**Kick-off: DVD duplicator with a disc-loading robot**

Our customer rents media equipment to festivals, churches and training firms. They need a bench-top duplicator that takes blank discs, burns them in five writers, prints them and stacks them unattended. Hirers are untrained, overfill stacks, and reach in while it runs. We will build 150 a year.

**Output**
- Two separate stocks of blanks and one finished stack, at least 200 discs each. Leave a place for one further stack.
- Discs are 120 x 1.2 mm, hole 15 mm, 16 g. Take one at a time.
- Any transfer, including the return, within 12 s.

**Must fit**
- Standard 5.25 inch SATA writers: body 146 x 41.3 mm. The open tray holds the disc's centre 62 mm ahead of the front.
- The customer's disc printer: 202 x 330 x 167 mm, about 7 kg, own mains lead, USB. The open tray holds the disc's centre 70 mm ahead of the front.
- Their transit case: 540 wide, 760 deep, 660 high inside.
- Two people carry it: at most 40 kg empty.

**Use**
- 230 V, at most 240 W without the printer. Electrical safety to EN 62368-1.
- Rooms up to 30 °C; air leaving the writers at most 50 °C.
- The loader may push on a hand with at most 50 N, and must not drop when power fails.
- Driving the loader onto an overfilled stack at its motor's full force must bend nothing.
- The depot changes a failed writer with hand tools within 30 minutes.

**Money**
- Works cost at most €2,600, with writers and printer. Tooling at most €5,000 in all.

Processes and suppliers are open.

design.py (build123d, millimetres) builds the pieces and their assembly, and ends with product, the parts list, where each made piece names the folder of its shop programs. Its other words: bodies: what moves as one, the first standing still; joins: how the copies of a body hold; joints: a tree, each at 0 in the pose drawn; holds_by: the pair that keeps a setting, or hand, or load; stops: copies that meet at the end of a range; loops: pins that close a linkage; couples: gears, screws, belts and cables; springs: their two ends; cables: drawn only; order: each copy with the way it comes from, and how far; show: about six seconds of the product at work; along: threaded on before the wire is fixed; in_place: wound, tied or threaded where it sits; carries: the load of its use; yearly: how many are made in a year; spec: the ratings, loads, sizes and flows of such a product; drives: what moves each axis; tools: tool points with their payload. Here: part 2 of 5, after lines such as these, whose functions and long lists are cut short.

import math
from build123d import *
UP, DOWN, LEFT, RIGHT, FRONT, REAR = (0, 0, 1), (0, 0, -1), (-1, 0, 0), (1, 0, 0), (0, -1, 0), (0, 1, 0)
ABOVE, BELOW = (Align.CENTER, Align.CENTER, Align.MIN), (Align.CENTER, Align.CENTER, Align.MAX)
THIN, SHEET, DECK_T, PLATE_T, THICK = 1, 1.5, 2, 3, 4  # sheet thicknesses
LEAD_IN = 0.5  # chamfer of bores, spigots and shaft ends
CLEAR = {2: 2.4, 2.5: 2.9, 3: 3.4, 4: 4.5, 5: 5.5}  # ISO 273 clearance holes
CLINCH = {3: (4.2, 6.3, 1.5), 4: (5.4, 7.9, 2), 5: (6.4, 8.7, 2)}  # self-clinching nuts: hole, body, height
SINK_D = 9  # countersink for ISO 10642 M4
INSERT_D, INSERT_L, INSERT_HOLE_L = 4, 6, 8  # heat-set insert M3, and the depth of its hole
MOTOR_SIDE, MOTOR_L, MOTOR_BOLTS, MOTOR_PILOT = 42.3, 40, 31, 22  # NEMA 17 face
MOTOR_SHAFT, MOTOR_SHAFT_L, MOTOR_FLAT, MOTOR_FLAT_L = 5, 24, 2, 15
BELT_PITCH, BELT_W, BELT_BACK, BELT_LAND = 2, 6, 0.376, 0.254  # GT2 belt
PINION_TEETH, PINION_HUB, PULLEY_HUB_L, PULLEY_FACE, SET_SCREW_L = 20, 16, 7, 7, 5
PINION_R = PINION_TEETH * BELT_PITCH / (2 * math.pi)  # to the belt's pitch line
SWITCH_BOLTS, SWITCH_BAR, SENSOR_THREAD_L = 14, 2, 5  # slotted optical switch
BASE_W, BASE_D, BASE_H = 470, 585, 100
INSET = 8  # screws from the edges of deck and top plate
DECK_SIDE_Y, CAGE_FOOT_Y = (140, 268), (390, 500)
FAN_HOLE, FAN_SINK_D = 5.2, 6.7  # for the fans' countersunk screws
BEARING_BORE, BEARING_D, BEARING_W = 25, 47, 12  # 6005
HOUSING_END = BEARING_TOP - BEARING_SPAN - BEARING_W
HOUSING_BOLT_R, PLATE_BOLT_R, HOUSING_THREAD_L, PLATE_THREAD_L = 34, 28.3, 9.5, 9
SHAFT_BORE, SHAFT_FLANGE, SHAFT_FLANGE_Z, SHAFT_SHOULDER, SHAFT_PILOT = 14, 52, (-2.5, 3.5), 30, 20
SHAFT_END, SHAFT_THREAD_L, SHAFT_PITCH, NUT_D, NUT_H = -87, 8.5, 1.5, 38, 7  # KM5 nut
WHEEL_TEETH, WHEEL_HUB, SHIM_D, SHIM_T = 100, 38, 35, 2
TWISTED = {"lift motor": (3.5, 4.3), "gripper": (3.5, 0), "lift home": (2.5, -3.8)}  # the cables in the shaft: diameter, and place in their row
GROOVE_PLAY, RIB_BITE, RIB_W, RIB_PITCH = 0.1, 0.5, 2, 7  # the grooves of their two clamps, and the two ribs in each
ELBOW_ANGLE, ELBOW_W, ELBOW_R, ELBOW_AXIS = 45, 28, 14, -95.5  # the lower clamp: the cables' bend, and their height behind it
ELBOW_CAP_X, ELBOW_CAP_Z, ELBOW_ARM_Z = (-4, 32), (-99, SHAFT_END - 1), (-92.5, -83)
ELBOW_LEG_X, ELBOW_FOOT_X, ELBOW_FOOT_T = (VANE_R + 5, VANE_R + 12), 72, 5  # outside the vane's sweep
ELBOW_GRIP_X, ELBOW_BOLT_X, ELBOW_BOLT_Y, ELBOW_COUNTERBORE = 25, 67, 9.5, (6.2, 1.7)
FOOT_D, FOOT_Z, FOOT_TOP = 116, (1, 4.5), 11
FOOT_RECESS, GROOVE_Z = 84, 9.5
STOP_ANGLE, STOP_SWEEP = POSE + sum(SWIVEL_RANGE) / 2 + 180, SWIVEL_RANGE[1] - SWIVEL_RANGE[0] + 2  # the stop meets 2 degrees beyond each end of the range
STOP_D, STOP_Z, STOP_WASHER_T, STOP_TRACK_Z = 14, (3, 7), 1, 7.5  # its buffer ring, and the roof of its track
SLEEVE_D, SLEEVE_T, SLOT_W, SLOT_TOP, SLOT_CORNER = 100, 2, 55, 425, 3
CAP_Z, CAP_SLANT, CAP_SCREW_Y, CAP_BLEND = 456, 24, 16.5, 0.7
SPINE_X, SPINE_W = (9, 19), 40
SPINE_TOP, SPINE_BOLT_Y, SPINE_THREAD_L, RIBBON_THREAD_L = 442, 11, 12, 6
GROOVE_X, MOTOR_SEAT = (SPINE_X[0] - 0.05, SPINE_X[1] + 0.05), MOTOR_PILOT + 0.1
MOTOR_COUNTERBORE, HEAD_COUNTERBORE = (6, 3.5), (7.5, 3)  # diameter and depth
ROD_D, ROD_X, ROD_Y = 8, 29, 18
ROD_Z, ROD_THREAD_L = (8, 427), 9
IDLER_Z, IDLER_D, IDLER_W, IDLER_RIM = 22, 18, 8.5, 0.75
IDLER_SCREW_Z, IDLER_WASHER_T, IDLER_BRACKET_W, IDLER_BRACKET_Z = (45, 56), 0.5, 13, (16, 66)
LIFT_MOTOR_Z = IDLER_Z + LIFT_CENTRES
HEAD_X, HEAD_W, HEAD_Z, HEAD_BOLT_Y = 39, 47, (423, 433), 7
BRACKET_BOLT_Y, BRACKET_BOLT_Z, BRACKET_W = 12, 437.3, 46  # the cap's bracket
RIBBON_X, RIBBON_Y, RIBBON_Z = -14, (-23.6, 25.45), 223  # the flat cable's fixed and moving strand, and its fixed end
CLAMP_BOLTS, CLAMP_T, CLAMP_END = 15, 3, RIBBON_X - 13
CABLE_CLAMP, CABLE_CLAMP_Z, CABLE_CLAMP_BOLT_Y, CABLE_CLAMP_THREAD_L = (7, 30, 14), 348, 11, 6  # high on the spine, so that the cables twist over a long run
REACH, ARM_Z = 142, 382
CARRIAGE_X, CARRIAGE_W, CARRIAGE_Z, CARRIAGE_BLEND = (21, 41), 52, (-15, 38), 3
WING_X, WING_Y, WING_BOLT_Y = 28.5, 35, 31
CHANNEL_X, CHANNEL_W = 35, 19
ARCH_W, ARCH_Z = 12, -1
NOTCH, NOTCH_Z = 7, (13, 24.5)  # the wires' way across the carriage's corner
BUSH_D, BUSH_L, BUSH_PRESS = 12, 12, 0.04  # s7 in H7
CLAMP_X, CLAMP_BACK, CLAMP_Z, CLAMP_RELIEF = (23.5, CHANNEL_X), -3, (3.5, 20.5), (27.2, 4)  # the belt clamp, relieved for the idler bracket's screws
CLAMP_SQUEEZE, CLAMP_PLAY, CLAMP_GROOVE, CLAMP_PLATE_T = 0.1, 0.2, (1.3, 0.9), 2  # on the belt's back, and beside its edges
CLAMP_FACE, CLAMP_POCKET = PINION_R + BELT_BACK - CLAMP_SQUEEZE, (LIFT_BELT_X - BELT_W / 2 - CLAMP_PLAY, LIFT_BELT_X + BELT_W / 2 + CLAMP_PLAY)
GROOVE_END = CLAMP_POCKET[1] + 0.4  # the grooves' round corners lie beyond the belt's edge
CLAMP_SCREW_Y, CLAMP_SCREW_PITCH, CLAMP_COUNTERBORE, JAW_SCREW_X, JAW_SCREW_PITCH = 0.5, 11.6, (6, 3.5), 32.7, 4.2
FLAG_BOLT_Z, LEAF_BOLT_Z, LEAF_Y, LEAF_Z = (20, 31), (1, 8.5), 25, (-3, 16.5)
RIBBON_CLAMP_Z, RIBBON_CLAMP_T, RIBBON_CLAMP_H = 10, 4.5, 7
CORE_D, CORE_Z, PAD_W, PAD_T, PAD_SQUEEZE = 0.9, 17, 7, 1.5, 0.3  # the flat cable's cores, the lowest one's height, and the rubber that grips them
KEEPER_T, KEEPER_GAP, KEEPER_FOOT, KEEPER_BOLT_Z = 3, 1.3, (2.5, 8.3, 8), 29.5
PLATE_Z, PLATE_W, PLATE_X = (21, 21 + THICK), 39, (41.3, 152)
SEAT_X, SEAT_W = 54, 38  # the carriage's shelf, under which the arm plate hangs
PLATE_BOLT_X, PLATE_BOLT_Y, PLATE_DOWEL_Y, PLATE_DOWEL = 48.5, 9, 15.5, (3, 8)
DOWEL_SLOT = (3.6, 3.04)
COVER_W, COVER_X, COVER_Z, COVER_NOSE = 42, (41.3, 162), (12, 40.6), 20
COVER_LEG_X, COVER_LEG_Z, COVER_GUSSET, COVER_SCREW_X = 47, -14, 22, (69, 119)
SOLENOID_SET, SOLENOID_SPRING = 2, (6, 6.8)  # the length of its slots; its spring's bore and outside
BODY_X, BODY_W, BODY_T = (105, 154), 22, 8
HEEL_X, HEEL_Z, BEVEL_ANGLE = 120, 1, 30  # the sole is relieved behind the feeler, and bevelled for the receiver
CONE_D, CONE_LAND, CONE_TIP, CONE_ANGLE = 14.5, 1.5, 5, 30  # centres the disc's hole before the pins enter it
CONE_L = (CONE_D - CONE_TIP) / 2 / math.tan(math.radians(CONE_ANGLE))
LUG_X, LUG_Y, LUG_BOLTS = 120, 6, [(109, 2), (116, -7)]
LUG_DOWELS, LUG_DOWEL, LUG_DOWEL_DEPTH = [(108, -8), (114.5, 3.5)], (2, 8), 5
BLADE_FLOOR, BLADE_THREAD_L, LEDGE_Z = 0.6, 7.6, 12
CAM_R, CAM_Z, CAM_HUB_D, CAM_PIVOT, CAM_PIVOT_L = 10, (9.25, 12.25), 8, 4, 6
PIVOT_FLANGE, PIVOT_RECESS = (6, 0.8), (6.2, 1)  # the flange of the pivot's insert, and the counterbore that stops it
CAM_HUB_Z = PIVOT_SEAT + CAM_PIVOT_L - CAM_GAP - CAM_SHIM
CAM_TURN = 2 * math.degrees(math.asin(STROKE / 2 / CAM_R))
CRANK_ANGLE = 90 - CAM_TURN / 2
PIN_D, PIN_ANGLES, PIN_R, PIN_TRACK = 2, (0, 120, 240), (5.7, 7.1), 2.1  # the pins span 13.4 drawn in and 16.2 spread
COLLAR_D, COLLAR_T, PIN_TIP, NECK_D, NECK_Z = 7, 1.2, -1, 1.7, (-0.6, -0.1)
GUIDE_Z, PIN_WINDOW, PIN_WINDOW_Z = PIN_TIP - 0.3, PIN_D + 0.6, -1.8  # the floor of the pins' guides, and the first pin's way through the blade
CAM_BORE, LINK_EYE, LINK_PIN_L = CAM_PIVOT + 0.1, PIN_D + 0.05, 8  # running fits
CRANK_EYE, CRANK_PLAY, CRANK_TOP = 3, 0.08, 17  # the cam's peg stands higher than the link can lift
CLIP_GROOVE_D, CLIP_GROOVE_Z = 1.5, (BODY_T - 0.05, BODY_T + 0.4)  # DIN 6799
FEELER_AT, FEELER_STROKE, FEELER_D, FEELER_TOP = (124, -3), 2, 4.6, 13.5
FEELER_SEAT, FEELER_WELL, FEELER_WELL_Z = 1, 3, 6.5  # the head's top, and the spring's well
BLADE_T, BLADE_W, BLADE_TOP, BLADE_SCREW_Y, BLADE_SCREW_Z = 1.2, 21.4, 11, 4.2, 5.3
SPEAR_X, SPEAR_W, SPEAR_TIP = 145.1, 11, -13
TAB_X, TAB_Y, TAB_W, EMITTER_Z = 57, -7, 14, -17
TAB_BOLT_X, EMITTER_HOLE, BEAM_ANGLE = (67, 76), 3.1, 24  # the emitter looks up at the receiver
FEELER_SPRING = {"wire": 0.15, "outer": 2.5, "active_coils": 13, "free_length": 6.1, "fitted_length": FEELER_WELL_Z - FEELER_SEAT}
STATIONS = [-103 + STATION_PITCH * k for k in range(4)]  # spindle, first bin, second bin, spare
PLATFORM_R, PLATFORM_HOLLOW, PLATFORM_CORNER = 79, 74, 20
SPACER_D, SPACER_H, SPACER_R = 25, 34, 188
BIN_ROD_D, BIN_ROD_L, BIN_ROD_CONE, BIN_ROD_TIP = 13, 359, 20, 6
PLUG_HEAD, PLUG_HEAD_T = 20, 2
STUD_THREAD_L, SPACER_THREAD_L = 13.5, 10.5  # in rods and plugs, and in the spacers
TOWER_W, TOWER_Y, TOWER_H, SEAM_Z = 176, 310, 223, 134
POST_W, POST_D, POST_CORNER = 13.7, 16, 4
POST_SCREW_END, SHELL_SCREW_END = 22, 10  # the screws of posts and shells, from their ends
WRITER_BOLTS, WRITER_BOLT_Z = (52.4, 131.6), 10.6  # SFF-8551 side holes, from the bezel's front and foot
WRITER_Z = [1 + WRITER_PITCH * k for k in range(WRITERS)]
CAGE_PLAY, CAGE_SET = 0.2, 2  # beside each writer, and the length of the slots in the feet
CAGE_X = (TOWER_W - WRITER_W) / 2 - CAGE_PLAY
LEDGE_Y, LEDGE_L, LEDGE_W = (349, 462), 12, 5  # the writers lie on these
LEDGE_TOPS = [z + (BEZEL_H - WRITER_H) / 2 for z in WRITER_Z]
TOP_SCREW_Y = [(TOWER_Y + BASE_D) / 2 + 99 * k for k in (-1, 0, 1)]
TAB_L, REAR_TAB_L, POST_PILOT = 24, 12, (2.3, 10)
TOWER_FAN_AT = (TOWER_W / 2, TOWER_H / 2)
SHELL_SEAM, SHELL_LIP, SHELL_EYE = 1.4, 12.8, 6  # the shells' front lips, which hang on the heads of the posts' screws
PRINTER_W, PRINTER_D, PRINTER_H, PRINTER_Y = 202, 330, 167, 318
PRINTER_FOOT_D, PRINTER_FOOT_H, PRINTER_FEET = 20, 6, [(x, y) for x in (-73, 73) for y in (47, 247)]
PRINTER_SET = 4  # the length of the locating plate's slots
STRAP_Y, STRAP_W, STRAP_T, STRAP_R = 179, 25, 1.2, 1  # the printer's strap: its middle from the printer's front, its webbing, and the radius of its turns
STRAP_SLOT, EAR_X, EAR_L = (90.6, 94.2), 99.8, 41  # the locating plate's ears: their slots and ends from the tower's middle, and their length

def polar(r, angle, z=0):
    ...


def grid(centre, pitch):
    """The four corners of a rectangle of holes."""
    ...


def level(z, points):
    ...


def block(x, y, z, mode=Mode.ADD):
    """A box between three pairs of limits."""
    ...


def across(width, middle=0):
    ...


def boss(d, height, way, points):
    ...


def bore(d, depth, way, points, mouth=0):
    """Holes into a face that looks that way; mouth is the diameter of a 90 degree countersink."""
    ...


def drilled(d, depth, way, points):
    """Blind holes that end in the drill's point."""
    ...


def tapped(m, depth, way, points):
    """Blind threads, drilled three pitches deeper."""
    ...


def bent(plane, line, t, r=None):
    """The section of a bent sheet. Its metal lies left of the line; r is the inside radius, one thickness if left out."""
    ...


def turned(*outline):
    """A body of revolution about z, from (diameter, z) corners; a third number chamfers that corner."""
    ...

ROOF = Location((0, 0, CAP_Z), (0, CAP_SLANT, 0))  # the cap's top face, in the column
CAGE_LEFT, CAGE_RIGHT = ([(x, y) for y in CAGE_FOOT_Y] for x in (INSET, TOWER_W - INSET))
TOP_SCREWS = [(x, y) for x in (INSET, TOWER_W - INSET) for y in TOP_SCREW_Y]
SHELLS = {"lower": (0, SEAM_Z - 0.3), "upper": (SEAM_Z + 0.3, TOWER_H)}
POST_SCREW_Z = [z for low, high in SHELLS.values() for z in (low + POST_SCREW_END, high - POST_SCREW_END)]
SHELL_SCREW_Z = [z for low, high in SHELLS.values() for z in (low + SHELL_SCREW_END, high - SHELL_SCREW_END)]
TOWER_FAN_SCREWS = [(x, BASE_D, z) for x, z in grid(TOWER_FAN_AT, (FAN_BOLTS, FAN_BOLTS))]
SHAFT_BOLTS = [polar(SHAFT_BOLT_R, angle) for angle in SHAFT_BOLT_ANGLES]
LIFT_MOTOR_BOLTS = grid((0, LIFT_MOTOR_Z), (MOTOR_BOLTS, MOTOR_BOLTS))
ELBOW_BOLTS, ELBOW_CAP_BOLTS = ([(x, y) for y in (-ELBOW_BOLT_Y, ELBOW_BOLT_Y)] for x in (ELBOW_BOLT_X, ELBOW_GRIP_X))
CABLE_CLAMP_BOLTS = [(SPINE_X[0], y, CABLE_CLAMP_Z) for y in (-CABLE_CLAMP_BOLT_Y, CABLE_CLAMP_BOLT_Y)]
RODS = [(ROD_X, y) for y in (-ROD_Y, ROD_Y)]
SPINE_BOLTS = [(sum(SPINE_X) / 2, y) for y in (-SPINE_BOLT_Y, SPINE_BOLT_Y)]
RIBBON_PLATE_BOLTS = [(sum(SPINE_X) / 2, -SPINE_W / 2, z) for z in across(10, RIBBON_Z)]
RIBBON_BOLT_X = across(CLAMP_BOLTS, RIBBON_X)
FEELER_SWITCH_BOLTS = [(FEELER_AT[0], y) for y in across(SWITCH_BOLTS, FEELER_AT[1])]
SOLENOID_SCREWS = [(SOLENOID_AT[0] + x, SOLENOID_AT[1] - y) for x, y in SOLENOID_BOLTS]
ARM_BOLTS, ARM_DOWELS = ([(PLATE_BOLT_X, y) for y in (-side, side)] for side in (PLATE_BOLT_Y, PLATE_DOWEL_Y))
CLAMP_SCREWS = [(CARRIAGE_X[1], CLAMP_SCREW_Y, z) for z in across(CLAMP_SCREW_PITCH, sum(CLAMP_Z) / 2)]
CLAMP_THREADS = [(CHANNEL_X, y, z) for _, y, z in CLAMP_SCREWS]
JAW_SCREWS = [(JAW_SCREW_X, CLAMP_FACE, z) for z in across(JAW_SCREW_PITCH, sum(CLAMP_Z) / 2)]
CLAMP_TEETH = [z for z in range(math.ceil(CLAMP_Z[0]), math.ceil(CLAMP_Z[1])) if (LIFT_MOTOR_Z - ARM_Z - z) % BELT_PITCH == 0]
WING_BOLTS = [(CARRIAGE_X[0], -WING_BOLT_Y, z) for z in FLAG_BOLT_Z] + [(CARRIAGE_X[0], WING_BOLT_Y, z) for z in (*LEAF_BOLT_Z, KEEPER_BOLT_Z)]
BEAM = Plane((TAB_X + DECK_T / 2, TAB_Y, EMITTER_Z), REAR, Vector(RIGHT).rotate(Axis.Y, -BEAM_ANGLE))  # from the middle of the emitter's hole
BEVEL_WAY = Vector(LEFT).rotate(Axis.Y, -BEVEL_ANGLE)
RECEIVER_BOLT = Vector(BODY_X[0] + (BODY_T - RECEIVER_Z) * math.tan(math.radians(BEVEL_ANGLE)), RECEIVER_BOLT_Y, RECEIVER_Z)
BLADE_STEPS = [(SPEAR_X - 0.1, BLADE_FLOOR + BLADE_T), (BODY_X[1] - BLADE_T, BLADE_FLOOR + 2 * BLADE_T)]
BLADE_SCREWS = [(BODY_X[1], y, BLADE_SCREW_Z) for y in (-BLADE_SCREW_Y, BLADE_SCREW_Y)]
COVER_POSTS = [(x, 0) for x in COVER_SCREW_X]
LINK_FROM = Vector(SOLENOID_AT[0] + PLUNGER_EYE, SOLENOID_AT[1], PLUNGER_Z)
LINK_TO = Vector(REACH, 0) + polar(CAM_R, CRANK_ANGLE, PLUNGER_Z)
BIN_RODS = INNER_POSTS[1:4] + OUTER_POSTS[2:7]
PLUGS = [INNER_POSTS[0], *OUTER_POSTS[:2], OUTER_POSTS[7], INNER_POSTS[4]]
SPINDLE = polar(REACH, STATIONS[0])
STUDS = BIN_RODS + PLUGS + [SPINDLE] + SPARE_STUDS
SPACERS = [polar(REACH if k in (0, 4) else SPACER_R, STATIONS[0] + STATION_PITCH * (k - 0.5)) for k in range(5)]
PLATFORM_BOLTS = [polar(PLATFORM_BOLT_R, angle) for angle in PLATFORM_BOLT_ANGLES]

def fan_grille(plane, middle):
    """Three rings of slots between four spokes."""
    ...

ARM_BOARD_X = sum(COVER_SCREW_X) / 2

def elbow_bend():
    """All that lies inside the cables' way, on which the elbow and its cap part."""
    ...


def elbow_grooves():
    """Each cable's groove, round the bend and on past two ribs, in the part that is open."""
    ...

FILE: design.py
def make_cable_elbow():
    """Reaches under the shaft's mouth from the motor plate. It bends the column's cables and holds them, so that they twist in the straight run only"""
    (near, far), top, width = ELBOW_LEG_X, HOUSING_END - PLATE_T, across(ELBOW_W)
    with BuildPart() as elbow:
        block(ELBOW_CAP_X, width, ELBOW_CAP_Z)
        extrude(elbow_bend(), amount=ELBOW_W, both=True, mode=Mode.INTERSECT)
        block((NUT_D / 2 + 1.5, far), width, ELBOW_ARM_Z)
        block((near, far), width, (ELBOW_ARM_Z[0], top))
        block((near, ELBOW_FOOT_X), width, (top - ELBOW_FOOT_T, top))
        elbow_grooves()
        bore(INSERT_D, INSERT_HOLE_L, DOWN, level(ELBOW_AXIS, ELBOW_CAP_BOLTS))
        bore(CLEAR[3], ELBOW_FOOT_T, UP, level(top, ELBOW_BOLTS))
    return elbow.part


def make_elbow_cap():
    """Two screws draw its ribs and the elbow's into the cables' sheaths"""
    low, high = ELBOW_CAP_Z
    with BuildPart() as cap:
        block(ELBOW_CAP_X, across(ELBOW_W), ELBOW_CAP_Z)
        extrude(elbow_bend(), amount=ELBOW_W, both=True, mode=Mode.SUBTRACT)
        elbow_grooves()
        bore(CLEAR[3], high - low, DOWN, level(low, ELBOW_CAP_BOLTS))
        bore(*ELBOW_COUNTERBORE, DOWN, level(low, ELBOW_CAP_BOLTS))
    return cap.part


# ================================================================ column
def stop_track():
    """The swivel's stop runs in this arc, under the foot"""
    with BuildSketch(Plane.XY.offset(SHAFT_FLANGE_Z[1])) as track:
        with BuildLine(mode=Mode.PRIVATE) as arc:
            CenterArc((0, 0), HOUSING_BOLT_R, 180 - STOP_SWEEP / 2, STOP_SWEEP)
        SlotArc(arc.edge(), STOP_D + 1)
    return track.sketch


def turned_foot():
    (low, rim), seat = FOOT_Z, SHAFT_FLANGE_Z[1]
    spigot = SLEEVE_D - 2 * SLEEVE_T - 0.4
    with BuildPart() as foot:
        turned((SHAFT_PILOT, seat, LEAD_IN), (FOOT_RECESS, seat), (FOOT_RECESS, low), (FOOT_D, low, LEAD_IN), (FOOT_D, rim, LEAD_IN),
               (spigot, rim), (spigot, FOOT_TOP, 1), (SHAFT_PILOT, FOOT_TOP, LEAD_IN))
    return foot.part


def make_column_foot():
    seat = SHAFT_FLANGE_Z[1]
    with BuildPart() as foot:
        add(turned_foot())
        extrude(stop_track(), amount=STOP_TRACK_Z - seat, dir=UP, mode=Mode.SUBTRACT)
        # the spine's groove, the rods' seats and their screws
        block(GROOVE_X, across(FOOT_D), (GROOVE_Z, FOOT_TOP), Mode.SUBTRACT)
        bore(ROD_D, FOOT_TOP - ROD_Z[0], UP, level(FOOT_TOP, RODS), ROD_D + 2 * LEAD_IN)
        bore(CLEAR[4], FOOT_TOP - seat, DOWN, level(seat, RODS + SPINE_BOLTS), SINK_D)
        bore(4, FOOT_TOP - seat, DOWN, level(seat, SHAFT_BOLTS))
    return foot.part


def make_spine():
    back, face = SPINE_X
    with BuildPart() as spine:
        block(SPINE_X, across(SPINE_W), (GROOVE_Z, SPINE_TOP))
        bore(3, face - back, RIGHT, [(face, 0, z) for z in IDLER_SCREW_Z])
        # the lift motor's NEMA 17 face, and the threads for head block, brackets, cable clamp and foot
        bore(MOTOR_SEAT, face - back, LEFT, [(back, 0, LIFT_MOTOR_Z)])
        bore(CLEAR[3], face - back, RIGHT, [(face, y, z) for y, z in LIFT_MOTOR_BOLTS])
        bore(*MOTOR_COUNTERBORE, RIGHT, [(face, y, z) for y, z in LIFT_MOTOR_BOLTS])
        bore(4, face - back, RIGHT, [(face, y, sum(HEAD_Z) / 2) for y in (-HEAD_BOLT_Y, HEAD_BOLT_Y)])
        bore(3, face - back, RIGHT, [(face, y, BRACKET_BOLT_Z) for y in (-BRACKET_BOLT_Y, BRACKET_BOLT_Y)])
        tapped(3, CABLE_CLAMP_THREAD_L, LEFT, CABLE_CLAMP_BOLTS)
        tapped(3, RIBBON_THREAD_L, FRONT, RIBBON_PLATE_BOLTS)
        tapped(4, SPINE_THREAD_L, DOWN, level(GROOVE_Z, SPINE_BOLTS))
    return spine.part


def make_guide_rod():
    d, length = ROD_D - 0.02, ROD_Z[1] - ROD_Z[0]  # f7 in the bushes
    with BuildPart() as rod:
        turned((0, 0), (d, 0, LEAD_IN), (d, length, LEAD_IN), (0, length))
        tapped(4, ROD_THREAD_L, DOWN, [(0, 0)])
    return rod.part


def make_head_block():
    """Holds the rods' upper ends and the lift's home switch"""
    low, high = HEAD_Z
    bolts = [(HEAD_X, y, (low + high) / 2) for y in (-HEAD_BOLT_Y, HEAD_BOLT_Y)]
    with BuildPart() as head:
        block((SPINE_X[1], HEAD_X), across(HEAD_W), HEAD_Z)
        bore(ROD_D, high - low, DOWN, level(low, RODS), ROD_D + 2 * LEAD_IN)
        bore(CLEAR[4], HEAD_X - SPINE_X[1], RIGHT, bolts)
        bore(*HEAD_COUNTERBORE, RIGHT, bolts)
        tapped(2, SENSOR_THREAD_L, FRONT, [(x, -HEAD_W / 2, (low + high) / 2) for x in across(SWITCH_BOLTS, ROD_X)])
    return head.part


def make_idler_bracket():
    with BuildPart() as bracket:
        with BuildSketch(Plane.YZ.offset(SPINE_X[1])):
            with Locations((0, sum(IDLER_BRACKET_Z) / 2)):
                RectangleRounded(IDLER_BRACKET_W, IDLER_BRACKET_Z[1] - IDLER_BRACKET_Z[0], 2)
            with Locations(*[(0, z) for z in IDLER_SCREW_Z]):
                SlotCenterToCenter(4, CLEAR[3], rotation=90, mode=Mode.SUBTRACT)  # tighten the belt
            with Locations((0, IDLER_Z)):
                Circle(1.5, mode=Mode.SUBTRACT)
        extrude(amount=THICK)
    return bracket.part


def under_cap(x):
    """Height of the cap's underside."""
    slant = math.radians(CAP_SLANT)
    return CAP_Z - SLEEVE_T / math.cos(slant) - x * math.tan(slant)


def make_cap_bracket():
    """Takes the two screws of the cap"""
    face, tip = SPINE_X[1] + SHEET, -9
    with BuildPart() as bracket:
        extrude(bent(Plane.XZ, [(face, HEAD_Z[1] + 0.3), (face, under_cap(face)), (tip, under_cap(tip))], SHEET), amount=BRACKET_W / 2, both=True)
        bore(CLEAR[3], SHEET, RIGHT, [(face, y, BRACKET_BOLT_Z) for y in (-BRACKET_BOLT_Y, BRACKET_BOLT_Y)])
        with Locations(ROOF):
            bore(CLINCH[3][0], SHEET, UP, [(0, y, -SLEEVE_T) for y in (-CAP_SCREW_Y, CAP_SCREW_Y)])
    return bracket.part


def make_ribbon_plate():
    """Holds the fixed end of the flat cable"""
    with BuildPart() as plate:
        with BuildSketch(Plane.XZ.offset(SPINE_W / 2)):
            with Locations(((CLAMP_END + SPINE_X[1]) / 2, RIBBON_Z)):
                RectangleRounded(SPINE_X[1] - CLAMP_END, 20, 2)
        extrude(amount=SHEET)
        bore(CLEAR[3], SHEET, REAR, RIBBON_PLATE_BOLTS)
        bore(CLINCH[3][0], SHEET, REAR, [(x, -SPINE_W / 2, RIBBON_Z) for x in RIBBON_BOLT_X])
    return plate.part


def make_cable_clamp():
    """Two ribs in each groove press its cable against the spine, and take the cable's twist and weight"""
    (thickness, width, height), back = CABLE_CLAMP, SPINE_X[0]
    with BuildPart() as clamp:
        block((back - thickness, back), across(width), across(height, CABLE_CLAMP_Z))
        for d, y in TWISTED.values():
            with BuildSketch(Plane.XY.offset(CABLE_CLAMP_Z)):
                with Locations((back, y)):
                    SlotOverall(2 * d, d - GROOVE_PLAY)
            extrude(amount=height / 2, both=True, mode=Mode.SUBTRACT)
            for z in across(RIB_PITCH, CABLE_CLAMP_Z):
                block((back - d, back - d + RIB_BITE), across(d, y), across(RIB_W, z))
        bore(CLEAR[3], thickness, RIGHT, CABLE_CLAMP_BOLTS)
    return clamp.part


def make_sleeve():
    with BuildPart() as sleeve:
        with BuildSketch(Plane.XY.offset(FOOT_Z[1])):
            Circle(SLEEVE_D / 2)
            Circle(SLEEVE_D / 2 - SLEEVE_T, mode=Mode.SUBTRACT)
        extrude(amount=CAP_Z + SLEEVE_D)
        split(bisect_by=Plane(ROOF).offset(-SLEEVE_T), keep=Keep.BOTTOM)
        with BuildSketch(Plane.YZ):  # the arm's slot, open below so that the sleeve lifts off
            RectangleRounded(SLOT_W, 2 * SLOT_TOP, SLOT_CORNER)
        extrude(amount=SLEEVE_D, mode=Mode.SUBTRACT)
    return sleeve.part


def make_cap():
    slant = math.radians(CAP_SLANT)
    with BuildPart() as cap:
        with BuildSketch():
            with Locations((-SLEEVE_T * math.tan(slant) / 2, 0)):
                Ellipse(SLEEVE_D / 2 / math.cos(slant), SLEEVE_D / 2)
        extrude(amount=-SLEEVE_T)
        fillet(cap.edges().group_by(Axis.Z)[-1], CAP_BLEND)  # dressed with the weld
        bore(CLEAR[3], SLEEVE_T, UP, [(0, -CAP_SCREW_Y), (0, CAP_SCREW_Y)])
    return cap.part


# ================================================================ arm
def wire_notch():
    """Through the right wing, seen on the carriage's face"""
    with BuildSketch(Plane.YZ.offset(CARRIAGE_X[1])) as notch:
        with Locations((CARRIAGE_W / 2 + 12, sum(NOTCH_Z) / 2)):
            RectangleRounded(24, NOTCH_Z[1] - NOTCH_Z[0], 3.2)
    return notch.sketch


def carriage_arch():
    """On the carriage's face, open below."""
    with BuildSketch(Plane.YZ.offset(CARRIAGE_X[1])) as arch:
        with Locations((0, CARRIAGE_Z[0])):
            SlotOverall(2 * (ARCH_Z - CARRIAGE_Z[0]), ARCH_W, rotation=90)
    return arch.sketch


def dowel_slot():
    """Through the shelf, for the arm's second dowel; it points at the first one's hole"""
    with BuildSketch(Plane.XY.offset(CARRIAGE_Z[1])) as slot:
        with Locations(ARM_DOWELS[1]):
            SlotOverall(*DOWEL_SLOT, rotation=90)
    return slot.sketch


def make_carriage():
    (back, face), (low, high), side = CARRIAGE_X, CARRIAGE_Z, CARRIAGE_W / 2
    with BuildPart() as carriage:
        block(CARRIAGE_X, across(CARRIAGE_W), CARRIAGE_Z)
        fillet(carriage.edges().filter_by(Axis.Z).group_by(Axis.X)[-1], CARRIAGE_BLEND)
        block((back, WING_X), (-WING_Y, WING_Y), CARRIAGE_Z)  # wings for the flag and the flat cable
        block((face, SEAT_X), across(SEAT_W), (PLATE_Z[1], high))  # its underside levels the arm
        block((back, CHANNEL_X), across(CHANNEL_W), CARRIAGE_Z, Mode.SUBTRACT)  # passes pulley, belt and idler
        extrude(carriage_arch(), amount=CHANNEL_X - face, mode=Mode.SUBTRACT)
        extrude(wire_notch(), amount=back - face, mode=Mode.SUBTRACT)
        with BuildSketch(Plane.XY.offset(NOTCH_Z[0])):  # takes the wires away from the edge of the sleeve's slot
            Polygon((face - NOTCH, side), (face, side - NOTCH), (face, side), align=None)
        extrude(amount=NOTCH_Z[1] - NOTCH_Z[0], dir=UP, mode=Mode.SUBTRACT)
        # bush seats and dowel hole, H7, and the screw holes
        for way, z in ((UP, high), (DOWN, low)):
            bore(BUSH_D, high - low, way, level(z, RODS), BUSH_D + 2 * LEAD_IN)
        bore(4, high - PLATE_Z[1], UP, level(high, ARM_BOLTS))
        bore(PLATE_DOWEL[0], high - PLATE_Z[1], UP, level(high, ARM_DOWELS[:1]))
        extrude(dowel_slot(), amount=PLATE_Z[1] - high, mode=Mode.SUBTRACT)
        bore(CLEAR[3], face - CHANNEL_X, RIGHT, CLAMP_SCREWS)
        bore(*CLAMP_COUNTERBORE, RIGHT, CLAMP_SCREWS)
        bore(3, WING_X - back, LEFT, WING_BOLTS)
    return carriage.part


def make_belt_clamp():
    """The whole width of the GT2 belt's right strand lies in its toothed pocket, between two lips"""
    (back, front), land, (groove_w, groove_h) = CLAMP_X, PINION_R - BELT_LAND, CLAMP_GROOVE
    with BuildPart() as clamp:
        block(CLAMP_X, (CLAMP_BACK, CLAMP_FACE), CLAMP_Z)
        block((back, CLAMP_RELIEF[0]), (CLAMP_BACK, CLAMP_RELIEF[1]), CLAMP_Z, Mode.SUBTRACT)
        block(CLAMP_POCKET, (land, CLAMP_FACE), CLAMP_Z, Mode.SUBTRACT)
        with BuildSketch(Plane.XZ.offset(groove_h - land)):
            with Locations(*[(GROOVE_END, z) for z in CLAMP_TEETH]):
                RectangleRounded(2 * BELT_W, groove_w, 0.5, align=(Align.MAX, Align.CENTER))
        extrude(amount=CLAMP_FACE, dir=REAR, mode=Mode.SUBTRACT)
        bore(CLEAR[2], CLAMP_FACE - CLAMP_BACK, REAR, JAW_SCREWS)
        bore(3, front - CLAMP_RELIEF[0], RIGHT, CLAMP_THREADS)
    return clamp.part


def make_clamp_plate():
    """Two screws draw it onto the belt's back, until it shuts the belt clamp's pocket"""
    with BuildPart() as plate:
        block((CLAMP_X[0], CLAMP_X[1] - CLAMP_PLAY), (CLAMP_FACE, CLAMP_FACE + CLAMP_PLATE_T), CLAMP_Z)
        fillet(plate.edges().filter_by(Axis.Y), 1)
        bore(2, CLAMP_PLATE_T, FRONT, JAW_SCREWS)
    return plate.part


def make_lift_flag():
    """Enters the home switch at the top of the lift"""
    low, high = FLAG_BOLT_Z[0] - 5, HEAD_Z[1] - ARM_Z - 3
    with BuildPart() as flag:
        with BuildSketch(Plane.YZ.offset(WING_X)):
            with Locations((-WING_BOLT_Y, (low + high) / 2)):
                RectangleRounded(7.5, high - low, 1)
        extrude(amount=THIN)
        bore(CLEAR[3], THIN, LEFT, [(WING_X, -WING_BOLT_Y, z) for z in FLAG_BOLT_Z])
    return flag.part


def make_ribbon_bracket():
    """Reaches round the spine and carries the moving end of the flat cable"""
    back = CARRIAGE_X[0]
    with BuildPart() as bracket:
        line = [(CLAMP_END, LEAF_Y - SHEET), (back, LEAF_Y - SHEET), (back, WING_Y + 0.5)]
        extrude(bent(Plane.XY.offset(LEAF_Z[0]), line, SHEET, 1), amount=LEAF_Z[1] - LEAF_Z[0], dir=UP)
        bore(CLEAR[3], SHEET, RIGHT, [(back, WING_BOLT_Y, z) for z in LEAF_BOLT_Z])
        bore(CLINCH[3][0], SHEET, REAR, [(x, LEAF_Y, RIBBON_CLAMP_Z) for x in RIBBON_BOLT_X])
    return bracket.part


PAD_SEAT = CORE_D + PAD_T - PAD_SQUEEZE  # the floor of the ribbon clamp's channel


def make_ribbon_clamp():
    """Seats on the bracket, with its pad squeezed by a fifth on the flat cable"""
    with BuildPart() as clamp:
        block(across(CLAMP_BOLTS + 7), (0, RIBBON_CLAMP_T), across(RIBBON_CLAMP_H))
        block(across(PAD_W + 0.5), (0, PAD_SEAT), across(RIBBON_CLAMP_H), Mode.SUBTRACT)
        bore(CLEAR[3], RIBBON_CLAMP_T, FRONT, [(x, 0) for x in across(CLAMP_BOLTS)])
    return clamp.part


def make_ribbon_pad():
    """Takes the rolling loop's pull off the arm board's plug"""
    with BuildPart() as pad:
        block(across(PAD_W), (PAD_SEAT - PAD_T, PAD_SEAT), across(RIBBON_CLAMP_H))
        fillet(pad.edges().filter_by(Axis.Y), 0.5)
    return pad.part


def make_ribbon_keeper():
    """Holds the flat cable against the carriage's side, away from the sleeve"""
    (thickness, width, height), side = KEEPER_FOOT, CARRIAGE_W / 2
    span, foot = (WING_X, CARRIAGE_X[1] - NOTCH), across(height, KEEPER_BOLT_Z)
    with BuildPart() as keeper:
        block((WING_X, WING_X + thickness), (side, side + width), foot)
        block(span, (side, side + KEEPER_T), (NOTCH_Z[0], foot[0]))
        block(span, (side, side + KEEPER_GAP), across(PAD_W, CORE_Z + 2.5), Mode.SUBTRACT)
        bore(CLEAR[3], thickness, LEFT, [(WING_X, WING_BOLT_Y, KEEPER_BOLT_Z)])
    return keeper.part


def make_arm_plate():
    """The arm itself, under its cover. It is flat, and dowelled to carriage and picker"""
    low, high = PLATE_Z
    with BuildPart() as plate:
        block(PLATE_X, across(PLATE_W), PLATE_Z)
        with BuildSketch(Plane.XY.offset(low)):
            for x, side, size in ((57, 1, (8, 19)), (ARM_BOARD_X, 1, (8, 10)), (ARM_BOARD_X, -1, (20, 10))):  # the wires' ways
                with Locations((x, side * PLATE_W / 2)):
                    RectangleRounded(*size, 2)
            with Locations(*SOLENOID_SCREWS):
                SlotCenterToCenter(SOLENOID_SET, CLEAR[3])  # set so that the plunger stands 0.7 off its core when a disc is held
        extrude(amount=THICK, mode=Mode.SUBTRACT)
        bore(CLEAR[4], THICK, UP, level(high, ARM_BOLTS))
        bore(PLATE_DOWEL[0], THICK, UP, level(high, ARM_DOWELS))
        bore(LUG_DOWEL[0], THICK, UP, level(high, LUG_DOWELS))
        bore(CLEAR[3], THICK, UP, level(high, LUG_BOLTS))
        bore(CLINCH[3][0], THICK, UP, level(high, COVER_POSTS))
        bore(3, THICK, UP, [(x, TAB_Y, high) for x in TAB_BOLT_X])
        bore(2, THICK, UP, level(high, FEELER_SWITCH_BOLTS))
    return plate.part


def make_arm_cover():
    (root, tip), (hem, top), (left, right) = COVER_X, COVER_Z, across(COVER_W)
    crown, foot, relief = tip - COVER_NOSE, COVER_LEG_Z, top - 3
    with BuildPart() as cover:
        extrude(bent(Plane.YZ.offset(root), [(right, relief), (right, top), (left, top), (left, relief)], THIN), amount=crown - root, dir=RIGHT)
        for side in (left, right):  # the bends end in reliefs
            block((crown - 2, crown), across(5, side), (relief, top), Mode.SUBTRACT)
        with BuildSketch(Plane.XZ):  # the rolled nose
            with Locations((crown, top - COVER_NOSE)):
                Circle(COVER_NOSE)
                Circle(COVER_NOSE - THIN, mode=Mode.SUBTRACT)
                Rectangle(COVER_NOSE, COVER_NOSE, align=(Align.MIN, Align.MIN), mode=Mode.INTERSECT)
            with Locations((tip, hem)):
                Rectangle(THIN, top - COVER_NOSE - hem, align=(Align.MAX, Align.MIN))
        extrude(amount=right, both=True)
        with BuildSketch(Plane.XZ.offset(left), Plane.XZ.offset(right - THIN)) as cheeks:
            with BuildLine():
                FilletPolyline((tip - THIN - 0.1, hem), (tip - THIN - 0.1, top - THIN - 0.1), (root, top - THIN - 0.1), radius=COVER_NOSE - THIN - 0.1)
                Polyline((root, top - THIN - 0.1), (root, foot), (COVER_LEG_X, foot))
                FilletPolyline((COVER_LEG_X, foot), (COVER_LEG_X, hem), (tip - THIN - 0.1, hem), radius=COVER_GUSSET)
            make_face()
            with Locations((root, relief)):
                Rectangle(tip, top, align=(Align.MIN, Align.MIN), mode=Mode.SUBTRACT)
        extrude(amount=THIN, dir=FRONT)
        block((root, root + 5), (0, right), NOTCH_Z, Mode.SUBTRACT)  # the wires come out here
        bore(CLEAR[3], THIN, UP, level(top, COVER_POSTS))
    return cover.part


def make_emitter_tab():
    with BuildPart() as tab:
        line = [(TAB_BOLT_X[1] + 5, PLATE_Z[0]), (TAB_X, PLATE_Z[0]), (TAB_X, EMITTER_Z)]
        extrude(bent(Plane.XZ.offset(-TAB_Y), line, DECK_T), amount=TAB_W / 2, both=True)
        boss(TAB_W, DECK_T, RIGHT, [(TAB_X, TAB_Y, EMITTER_Z)])
        with Locations(BEAM):
            Cylinder(EMITTER_HOLE / 2, 3 * DECK_T, mode=Mode.SUBTRACT)
        bore(CLEAR[3], DECK_T, UP, [(x, TAB_Y, PLATE_Z[0]) for x in TAB_BOLT_X])
    return tab.part


def pin_guide(angle):
    with BuildSketch(Plane.XY.offset(GUIDE_Z)) as guide:
        with Locations(Vector(REACH, 0) + polar(sum(PIN_R) / 2, angle)):
            SlotCenterToCenter(PIN_R[1] - PIN_R[0], PIN_TRACK, rotation=angle)
    return guide.sketch


def make_picker_body():
    (back, face), (left, right), top = BODY_X, across(BODY_W), PLATE_Z[0]
    with BuildPart() as body:
        block(BODY_X, (left, right), (0, BODY_T))
        # the cone behind the spear, which draws a disc in from every side
        boss(CONE_D, CONE_LAND, DOWN, [(REACH, 0)])
        with Locations((REACH, 0, -CONE_LAND)):
            Cone(CONE_TIP / 2, CONE_D / 2, CONE_L, align=BELOW)
        fillet(body.edges().group_by(Axis.Z)[0], 1)  # a blunt tip, to spare a hand
        for x, z in BLADE_STEPS:  # the blade bears on the first step when its spear is struck; the second clears its bend
            block((x, face), (left, right), (SPEAR_TIP, z), Mode.SUBTRACT)
        tapped(2.5, BLADE_THREAD_L, RIGHT, BLADE_SCREWS)
        # the relieved heel, and the bevel that aims the receiver at the emitter
        with BuildSketch(Plane.XZ):
            Polygon((back, 0), (HEEL_X, 0), (HEEL_X, HEEL_Z), (back + (BODY_T - HEEL_Z) * math.tan(math.radians(BEVEL_ANGLE)), HEEL_Z), (back, BODY_T), align=None)
        extrude(amount=right, both=True, mode=Mode.SUBTRACT)
        tapped(2, SENSOR_THREAD_L, BEVEL_WAY, [RECEIVER_BOLT])
        # the lug that hangs from the arm, the ledge that stops the plunger, the pins' guides and the feeler's well
        block((back, LUG_X), (left, LUG_Y), (BODY_T, top))
        block((back, LUG_X), (LUG_Y, right), (BODY_T, LEDGE_Z))
        drilled(INSERT_D, INSERT_HOLE_L, UP, [*level(top, LUG_BOLTS), (REACH, 0, BODY_T)])
        bore(*PIVOT_RECESS, UP, [(REACH, 0, BODY_T)])
        bore(LUG_DOWEL[0], LUG_DOWEL_DEPTH, UP, level(top, LUG_DOWELS))
        drilled(LUG_DOWEL[0] - 0.1, LUG_DOWEL_DEPTH + 1, UP, level(top, LUG_DOWELS))
        for angle in PIN_ANGLES:
            extrude(pin_guide(angle), amount=BODY_T - GUIDE_Z, mode=Mode.SUBTRACT)
        bore(FEELER_D + 0.2, FEELER_SEAT + FEELER_STROKE, DOWN, [FEELER_AT])
        bore(FEELER_WELL, FEELER_WELL_Z, DOWN, [FEELER_AT])
        bore(PIN_TRACK, BODY_T, DOWN, [FEELER_AT])
    return body.part


def cam_track(angle):
    """The ends of one pin's track: drawn in, then spread."""
    return polar(PIN_R[0], angle), polar(PIN_R[1], angle - CAM_TURN)


def make_gripper_cam():
    """Three straight tracks spread the pins as the solenoid turns it by the peg, which is in one piece with it"""
    low, high = CAM_Z
    with BuildPart() as cam:
        with BuildSketch(Plane.XY.offset(low)) as plan:
            Circle(CAM_R)
            with Locations(polar(CAM_R, CRANK_ANGLE)):
                Circle(3)
            fillet(plan.vertices().sort_by_distance(polar(CAM_R, CRANK_ANGLE))[:2], 3)
            for angle in PIN_ANGLES:
                inner, outer = cam_track(angle)
                SlotCenterPoint((outer + inner) / 2, outer, PIN_TRACK, mode=Mode.SUBTRACT)
        extrude(amount=high - low)
        boss(CRANK_EYE - CRANK_PLAY, CRANK_TOP - high, UP, [polar(CAM_R, CRANK_ANGLE, high)])
        chamfer(cam.edges().group_by(Axis.Z)[-1], LEAD_IN)
        boss(CAM_HUB_D, CAM_HUB_Z - high, UP, [(0, 0, high)])
        bore(CAM_BORE, CAM_HUB_Z - low, UP, [(0, 0, CAM_HUB_Z)], CAM_BORE + 0.6)
    return cam.part


def make_gripper_pin():
    """Rides on its collar; the ridge at its tip presses on the wall of one disc's hole only"""
    collar = BODY_T + COLLAR_T
    with BuildPart() as pin:
        turned((0, PIN_TIP), (PIN_D, PIN_TIP, 0.2), (PIN_D, NECK_Z[0]), (NECK_D, NECK_Z[0]), (NECK_D, NECK_Z[1]), (PIN_D, NECK_Z[1]), (PIN_D, BODY_T),
               (COLLAR_D, BODY_T), (COLLAR_D, collar), (PIN_D, collar), (PIN_D, CAM_Z[1] - 0.1, 0.3), (0, CAM_Z[1] - 0.1))
    return pin.part


def make_gripper_link():
    """From the plunger to the cam"""
    length = (LINK_TO - LINK_FROM).length
    with BuildPart() as link:
        with BuildSketch():
            SlotCenterPoint((length / 2, 0), (0, 0), 4.4)
            with Locations((length, 0)):
                Circle(CRANK_EYE / 2 + 1.3)
        extrude(amount=THIN / 2, both=True)
        bore(LINK_EYE, THIN, UP, [(0, 0, THIN / 2)])
        bore(CRANK_EYE, THIN, UP, [(length, 0, THIN / 2)])
    return link.part

def make_feeler():
    """Lands on the disc first and breaks its switch; the groove takes a DIN 6799 clip"""
    low, high = CLIP_GROOVE_Z
    with BuildPart() as feeler:
        turned((0, -FEELER_STROKE), (FEELER_D, -FEELER_STROKE, 0.5), (FEELER_D, FEELER_SEAT), (PIN_D, FEELER_SEAT), (PIN_D, low),
               (CLIP_GROOVE_D, low), (CLIP_GROOVE_D, high), (PIN_D, high), (PIN_D, FEELER_TOP, 0.3), (0, FEELER_TOP))
    return feeler.part


def make_feeler_spring():
    """Holds the feeler down, and presses a gripped disc with 0.08 N only"""
    r, length = FEELER_SPRING["outer"] / 2, FEELER_SPRING["fitted_length"]
    with BuildPart() as spring:
        Cylinder(r, length, align=ABOVE)
        Cylinder(r - FEELER_SPRING["wire"], length, align=ABOVE, mode=Mode.SUBTRACT)
    return spring.part


def make_nose_blade():
    """Its spear finds the disc's hole. The end is round and the edges are tumbled, to spare a hand"""
    face = BODY_X[1] + BLADE_T
    with BuildPart() as blade:
        line = [(SPEAR_X + BLADE_T, SPEAR_TIP), (SPEAR_X + BLADE_T, BLADE_FLOOR), (face, BLADE_FLOOR), (face, BLADE_TOP)]
        extrude(bent(Plane.XZ, line, BLADE_T), amount=BLADE_W / 2, both=True)
        with BuildSketch(Plane.YZ.offset(SPEAR_X)) as waste:
            with Locations((0, SPEAR_TIP)):
                Rectangle(BLADE_W, 2 * (BLADE_TOP - SPEAR_TIP))
            with BuildLine():
                FilletPolyline((SPEAR_W / 2, BLADE_TOP), (SPEAR_W / 2, -4), (0, SPEAR_TIP - 11.1), (-SPEAR_W / 2, -4), (-SPEAR_W / 2, BLADE_TOP), radius=[12, 4, 12])
                Line((-SPEAR_W / 2, BLADE_TOP), (SPEAR_W / 2, BLADE_TOP))
            make_face(mode=Mode.SUBTRACT)
        extrude(amount=face - 4 - SPEAR_X, dir=RIGHT, mode=Mode.SUBTRACT)
        block((SPEAR_X, REACH + PIN_R[1] + PIN_WINDOW / 2), across(PIN_WINDOW), (PIN_WINDOW_Z, BLADE_FLOOR + BLADE_T), Mode.SUBTRACT)
        bore(CLEAR[2.5], BLADE_T, LEFT, BLADE_SCREWS)
    return blade.part


# ================================================================ platform
def platform_plan():
    with BuildSketch() as plan:
        for first, second in zip(STATIONS, STATIONS[1:]):
            SlotCenterPoint((polar(REACH, first) + polar(REACH, second)) / 2, polar(REACH, first), 2 * PLATFORM_R)
        Circle(PLATFORM_HOLLOW, mode=Mode.SUBTRACT)
        offset(amount=-PLATFORM_CORNER)
        offset(amount=PLATFORM_CORNER)  # rounds the two corners beside the column
    return plan.sketch


def make_lower_plate():
    with BuildPart() as plate:
        extrude(platform_plan(), amount=PLATE_T, dir=UP)
        # studs for the rods, the spacers' screws, and wide holes by which the platform is set
        bore(5, PLATE_T, DOWN, STUDS)
        bore(CLEAR[4], PLATE_T, DOWN, SPACERS, SINK_D)
        bore(5.5, PLATE_T, DOWN, PLATFORM_BOLTS)
    return plate.part


def make_upper_plate():
    with BuildPart() as plate:
        extrude(platform_plan(), amount=PLATE_T, dir=UP)
        bore(BIN_ROD_D + 0.3, PLATE_T, DOWN, BIN_RODS + PLUGS + [SPINDLE])
        bore(CLEAR[4], PLATE_T, UP, level(PLATE_T, SPACERS), SINK_D)
        bore(8, PLATE_T, DOWN, PLATFORM_BOLTS)  # the driver's way to the platform's screws
        bore(20, PLATE_T, DOWN, [polar(REACH, angle) for angle in STATIONS[1:]])  # the nose dips in under the last disc
    return plate.part


def make_platform_spacer():
    with BuildPart() as spacer:
        turned((0, 0), (SPACER_D, 0, LEAD_IN), (SPACER_D, SPACER_H, LEAD_IN), (0, SPACER_H))
        tapped(4, SPACER_THREAD_L, DOWN, [(0, 0)])
        tapped(4, SPACER_THREAD_L, UP, [(0, 0, SPACER_H)])
    return spacer.part


def make_bin_rod():
    with BuildPart() as rod:
        turned((0, 0), (BIN_ROD_D, 0, LEAD_IN), (BIN_ROD_D, BIN_ROD_L - BIN_ROD_CONE), (BIN_ROD_TIP, BIN_ROD_L), (0, BIN_ROD_L))
        fillet(rod.edges().group_by(Axis.Z)[-1], 2.5)
        tapped(5, STUD_THREAD_L, DOWN, [(0, 0)])
    return rod.part


def make_blanking_plug():
    length = SPACER_H + PLATE_T
    with BuildPart() as plug:
        turned((0, 0), (BIN_ROD_D, 0, LEAD_IN), (BIN_ROD_D, length), (PLUG_HEAD, length), (PLUG_HEAD, length + PLUG_HEAD_T, 0.8), (0, length + PLUG_HEAD_T))
        tapped(5, STUD_THREAD_L, DOWN, [(0, 0)])
    return plug.part


# ================================================================ tower
CAGE_Y = (TOWER_Y + POST_D, BASE_D - 2 * THIN)


def cage_wall():
    """With the lowest writer's ledges, and tabs for the deck, the top plate, the posts and the shells"""
    (front, rear), tip, back = CAGE_Y, 2.5, 3
    with BuildPart() as cage:
        block((CAGE_X - THIN, CAGE_X), (front + back, rear - back), (back, TOWER_H - back))
        for y in CAGE_FOOT_Y:
            extrude(bent(Plane.XZ.offset(-y), [(tip, 0), (CAGE_X, 0), (CAGE_X, 2 * back)], THIN), amount=TAB_L / 2, both=True)
        for y in LEDGE_Y:
            extrude(bent(Plane.XZ.offset(-y), [(CAGE_X + LEDGE_W, LEDGE_TOPS[0]), (CAGE_X, LEDGE_TOPS[0]), (CAGE_X, 2 * back)], THIN), amount=LEDGE_L / 2, both=True)
        for y in TOP_SCREW_Y:
            extrude(bent(Plane.XZ.offset(-y), [(CAGE_X, TOWER_H - 2 * back), (CAGE_X, TOWER_H), (tip, TOWER_H)], THIN), amount=TAB_L / 2, both=True)
        for z in POST_SCREW_Z:
            extrude(bent(Plane.XY.offset(z), [(tip, front), (CAGE_X, front), (CAGE_X, front + 2 * back)], THIN), amount=TAB_L / 2, both=True)
        for z in SHELL_SCREW_Z:  # out of line with the posts' screws, so that a driver reaches these
            extrude(bent(Plane.XY.offset(z), [(CAGE_X, rear - 2 * back), (CAGE_X, rear), (tip, rear)], THIN), amount=REAR_TAB_L / 2, both=True)
        with BuildSketch(Plane.YZ):
            with Locations(*[(TOWER_Y + y, z + WRITER_BOLT_Z) for y in WRITER_BOLTS for z in WRITER_Z]):
                SlotCenterToCenter(3, CLEAR[3])  # the writers' fronts are set flush by these
            with Locations(*[(y, z) for y in (TOWER_Y + sum(WRITER_BOLTS) / 2, rear - 70) for z in across(TOWER_H / 2.2, TOWER_H / 2)]):
                RectangleRounded(52, 80, 6)  # air
        extrude(amount=CAGE_X, mode=Mode.SUBTRACT)
        with BuildSketch():
            with Locations(*CAGE_LEFT):
                SlotCenterToCenter(CAGE_SET, CLEAR[3])  # they run toward the column, and set the open trays on the gripper's arc
        extrude(amount=THIN, mode=Mode.SUBTRACT)
        bore(CLINCH[3][0], THIN, UP, [(INSET, y, TOWER_H) for y in TOP_SCREW_Y])
        bore(CLEAR[3], THIN, FRONT, [(INSET, front, z) for z in POST_SCREW_Z])
        bore(CLINCH[3][0], THIN, REAR, [(INSET, rear, z) for z in SHELL_SCREW_Z])
    return cage.part


def make_left_cage():
    """One wall of the writers' cage, lanced for the upper writers' ledges"""
    outside, root = CAGE_X - THIN, THIN / 4
    with BuildPart() as cage:
        add(cage_wall())
        for y, z in [(y, z) for y in LEDGE_Y for z in LEDGE_TOPS[1:]]:
            block((outside, CAGE_X), across(LEDGE_L, y), (z - THIN - root, z + LEDGE_W), Mode.SUBTRACT)
            extrude(bent(Plane.XZ.offset(-y), [(CAGE_X + LEDGE_W, z), (outside, z), (outside, z - 3)], THIN, root), amount=LEDGE_L / 2, both=True)
    return cage.part


def make_right_cage():
    with BuildPart() as cage:
        add(make_left_cage())
        mirror(about=Plane.YZ.offset(TOWER_W / 2), mode=Mode.REPLACE)
    return cage.part


def case_shell(heights):
    """One side of the tower, hooked on in front and screwed behind. The same end for end, so that it serves either side."""
    half, front, back = (heights[1] - heights[0]) / 2, POST_D + SHELL_SEAM, BASE_D - THIN - TOWER_Y
    with BuildPart() as shell:
        extrude(bent(Plane.XY, [(CAGE_X, back), (0, back), (0, front), (SHELL_LIP, front)], THIN), amount=half, both=True)
        for d, way, y, end in ((SHELL_EYE, FRONT, front, POST_SCREW_END), (CLEAR[3], REAR, back, SHELL_SCREW_END)):
            bore(d, THIN, way, [(INSET, y, z) for z in across(2 * (half - end))])
    return shell.part


def make_lower_shell():
    return case_shell(SHELLS["lower"])


def make_upper_shell():
    return case_shell(SHELLS["upper"])


def make_tower_back():
    """Carries the fan that draws air in at the bezels, over the writers and out"""
    outside = Plane.XZ.offset(-BASE_D)
    with BuildPart() as back:
        with BuildSketch(outside):
            with Locations((TOWER_W / 2, TOWER_H / 2)):
                RectangleRounded(TOWER_W - 2, TOWER_H - 0.6, 2)
        extrude(amount=THIN)
        extrude(fan_grille(outside, TOWER_FAN_AT), amount=THIN, dir=FRONT, mode=Mode.SUBTRACT)
        bore(FAN_HOLE, THIN, REAR, TOWER_FAN_SCREWS, FAN_SINK_D)
        bore(CLEAR[3], THIN, REAR, [(x, BASE_D, z) for x in (INSET, TOWER_W - INSET) for z in SHELL_SCREW_Z])
    return back.part


def bezel_post(heights):
    """The same end for end, so that it serves either side."""
    half = (heights[1] - heights[0]) / 2
    with BuildPart() as post:
        block((0, POST_W), (0, POST_D), (-half, half))
        fillet(post.edges().filter_by(Axis.Z).sort_by_distance((0, 0, 0))[0], POST_CORNER)
        drilled(*POST_PILOT, REAR, [(INSET, POST_D, z) for z in across(2 * (half - POST_SCREW_END))])
    return post.part


def make_lower_post():
    return bezel_post(SHELLS["lower"])


def make_upper_post():
    return bezel_post(SHELLS["upper"])


def make_top_plate():
    with BuildPart() as plate:
        block((0, TOWER_W), (TOWER_Y, BASE_D), (0, SHEET))
        fillet(plate.edges().filter_by(Axis.Z), 2)
        bore(CLEAR[3], SHEET, DOWN, TOP_SCREWS)
    return plate.part


def make_locating_plate():
    """The printer's feet stand in its holes, and the strap runs through its ears. The screws' slots run toward the column, and set the open tray on the gripper's arc"""
    feet = [(TOWER_W / 2 + x, PRINTER_Y + y) for x, y in PRINTER_FEET]
    near, far = TOP_SCREW_Y[0] - 10, feet[-1][1] + 15
    with BuildPart() as plate:
        with BuildSketch():
            with Locations((TOWER_W / 2, PRINTER_Y + STRAP_Y)):
                RectangleRounded(2 * EAR_X, EAR_L, 3)  # the ears
            with Locations((TOWER_W / 2, (near + far) / 2)):
                RectangleRounded(TOWER_W - 2, far - near, 4)
                RectangleRounded(TOWER_W - 60, far - near - 40, 10, mode=Mode.SUBTRACT)
            with Locations(*TOP_SCREWS):
                SlotCenterToCenter(PRINTER_SET, CLEAR[3], mode=Mode.SUBTRACT)
            with Locations(*[(TOWER_W / 2 + side * sum(STRAP_SLOT) / 2, PRINTER_Y + STRAP_Y) for side in (-1, 1)]):
                Rectangle(STRAP_SLOT[1] - STRAP_SLOT[0], STRAP_W + 2, mode=Mode.SUBTRACT)
        extrude(amount=PLATE_T)
        bore(PRINTER_FOOT_D + 0.1, PLATE_T, DOWN, feet)
    return plate.part


# ================================================================ bought units
def make_stepper_caps():
    with BuildPart() as caps:
        for z in ((-8, 0), (-MOTOR_L, 9 - MOTOR_L)):
            block(across(MOTOR_SIDE), across(MOTOR_SIDE), z)
        chamfer(caps.edges().filter_by(Axis.Z), 4.5)
        boss(MOTOR_PILOT, 2, UP, [(0, 0)])
        bore(MOTOR_SHAFT + 0.2, 9, UP, [(0, 0, 2)])
        bore(3, 4.5, UP, grid((0, 0), (MOTOR_BOLTS, MOTOR_BOLTS)))
        block(across(10), (-MOTOR_SIDE / 2 - 4, -MOTOR_SIDE / 2), (1 - MOTOR_L, 8 - MOTOR_L))  # the leads' socket
    return caps.part


def make_stepper_stator():
    with BuildPart() as stator:
        block(across(MOTOR_SIDE), across(MOTOR_SIDE), (9 - MOTOR_L, -8))
        chamfer(stator.edges().filter_by(Axis.Z), 6)
    return stator.part


def make_stepper_shaft():
    with BuildPart() as shaft:
        turned((0, -6.8), (MOTOR_SHAFT, -6.8), (MOTOR_SHAFT, MOTOR_SHAFT_L, 0.3), (0, MOTOR_SHAFT_L))
        block((MOTOR_FLAT, MOTOR_SHAFT), across(MOTOR_SHAFT), (MOTOR_SHAFT_L - MOTOR_FLAT_L, MOTOR_SHAFT_L), Mode.SUBTRACT)
    return shaft.part


def on_hub(way, r):
    """A point on the axis of a pulley's set screw."""
    return Vector(way) * r + Vector(0, 0, PULLEY_HUB_L / 2)


def pulley_teeth(teeth, z):
    """The section of a GT2 wheel."""
    r, groove = teeth * BELT_PITCH / (2 * math.pi) - BELT_LAND, [(-0.66, 0), (-0.3, 0.75), (0.3, 0.75), (0.66, 0)]  # along the rim, and below it
    with BuildSketch(Plane.XY.offset(z)) as section:
        Polygon(*[Vector(r - depth, u).rotate(Axis.Z, 360 / teeth * k) for k in range(teeth) for u, depth in groove], align=None)
    return section.sketch


def timing_pulley(teeth, hole, hub):
    """GT2, flanged, with the hub's end on z = 0 and the set screws' threads along x and y."""
    d = teeth * BELT_PITCH / math.pi - 2 * BELT_LAND
    with BuildPart() as pulley:
        extrude(pulley_teeth(teeth, PULLEY_HUB_L + 1), amount=PULLEY_FACE, dir=UP)
        boss(round(d + 4), 1, UP, [(0, 0, PULLEY_HUB_L), (0, 0, PULLEY_HUB_L + 1 + PULLEY_FACE)])
        boss(hub, PULLEY_HUB_L, UP, [(0, 0)])
        bore(hole, PULLEY_HUB_L + PULLEY_FACE + 2, DOWN, [(0, 0)])
        for way in (RIGHT, REAR):
            bore(3, hub / 2, way, [on_hub(way, hub / 2)])
    return pulley.part


def make_motor_pulley():
    return timing_pulley(PINION_TEETH, MOTOR_SHAFT, PINION_HUB)


def make_swivel_pulley():
    return timing_pulley(WHEEL_TEETH, BEARING_BORE, WHEEL_HUB)
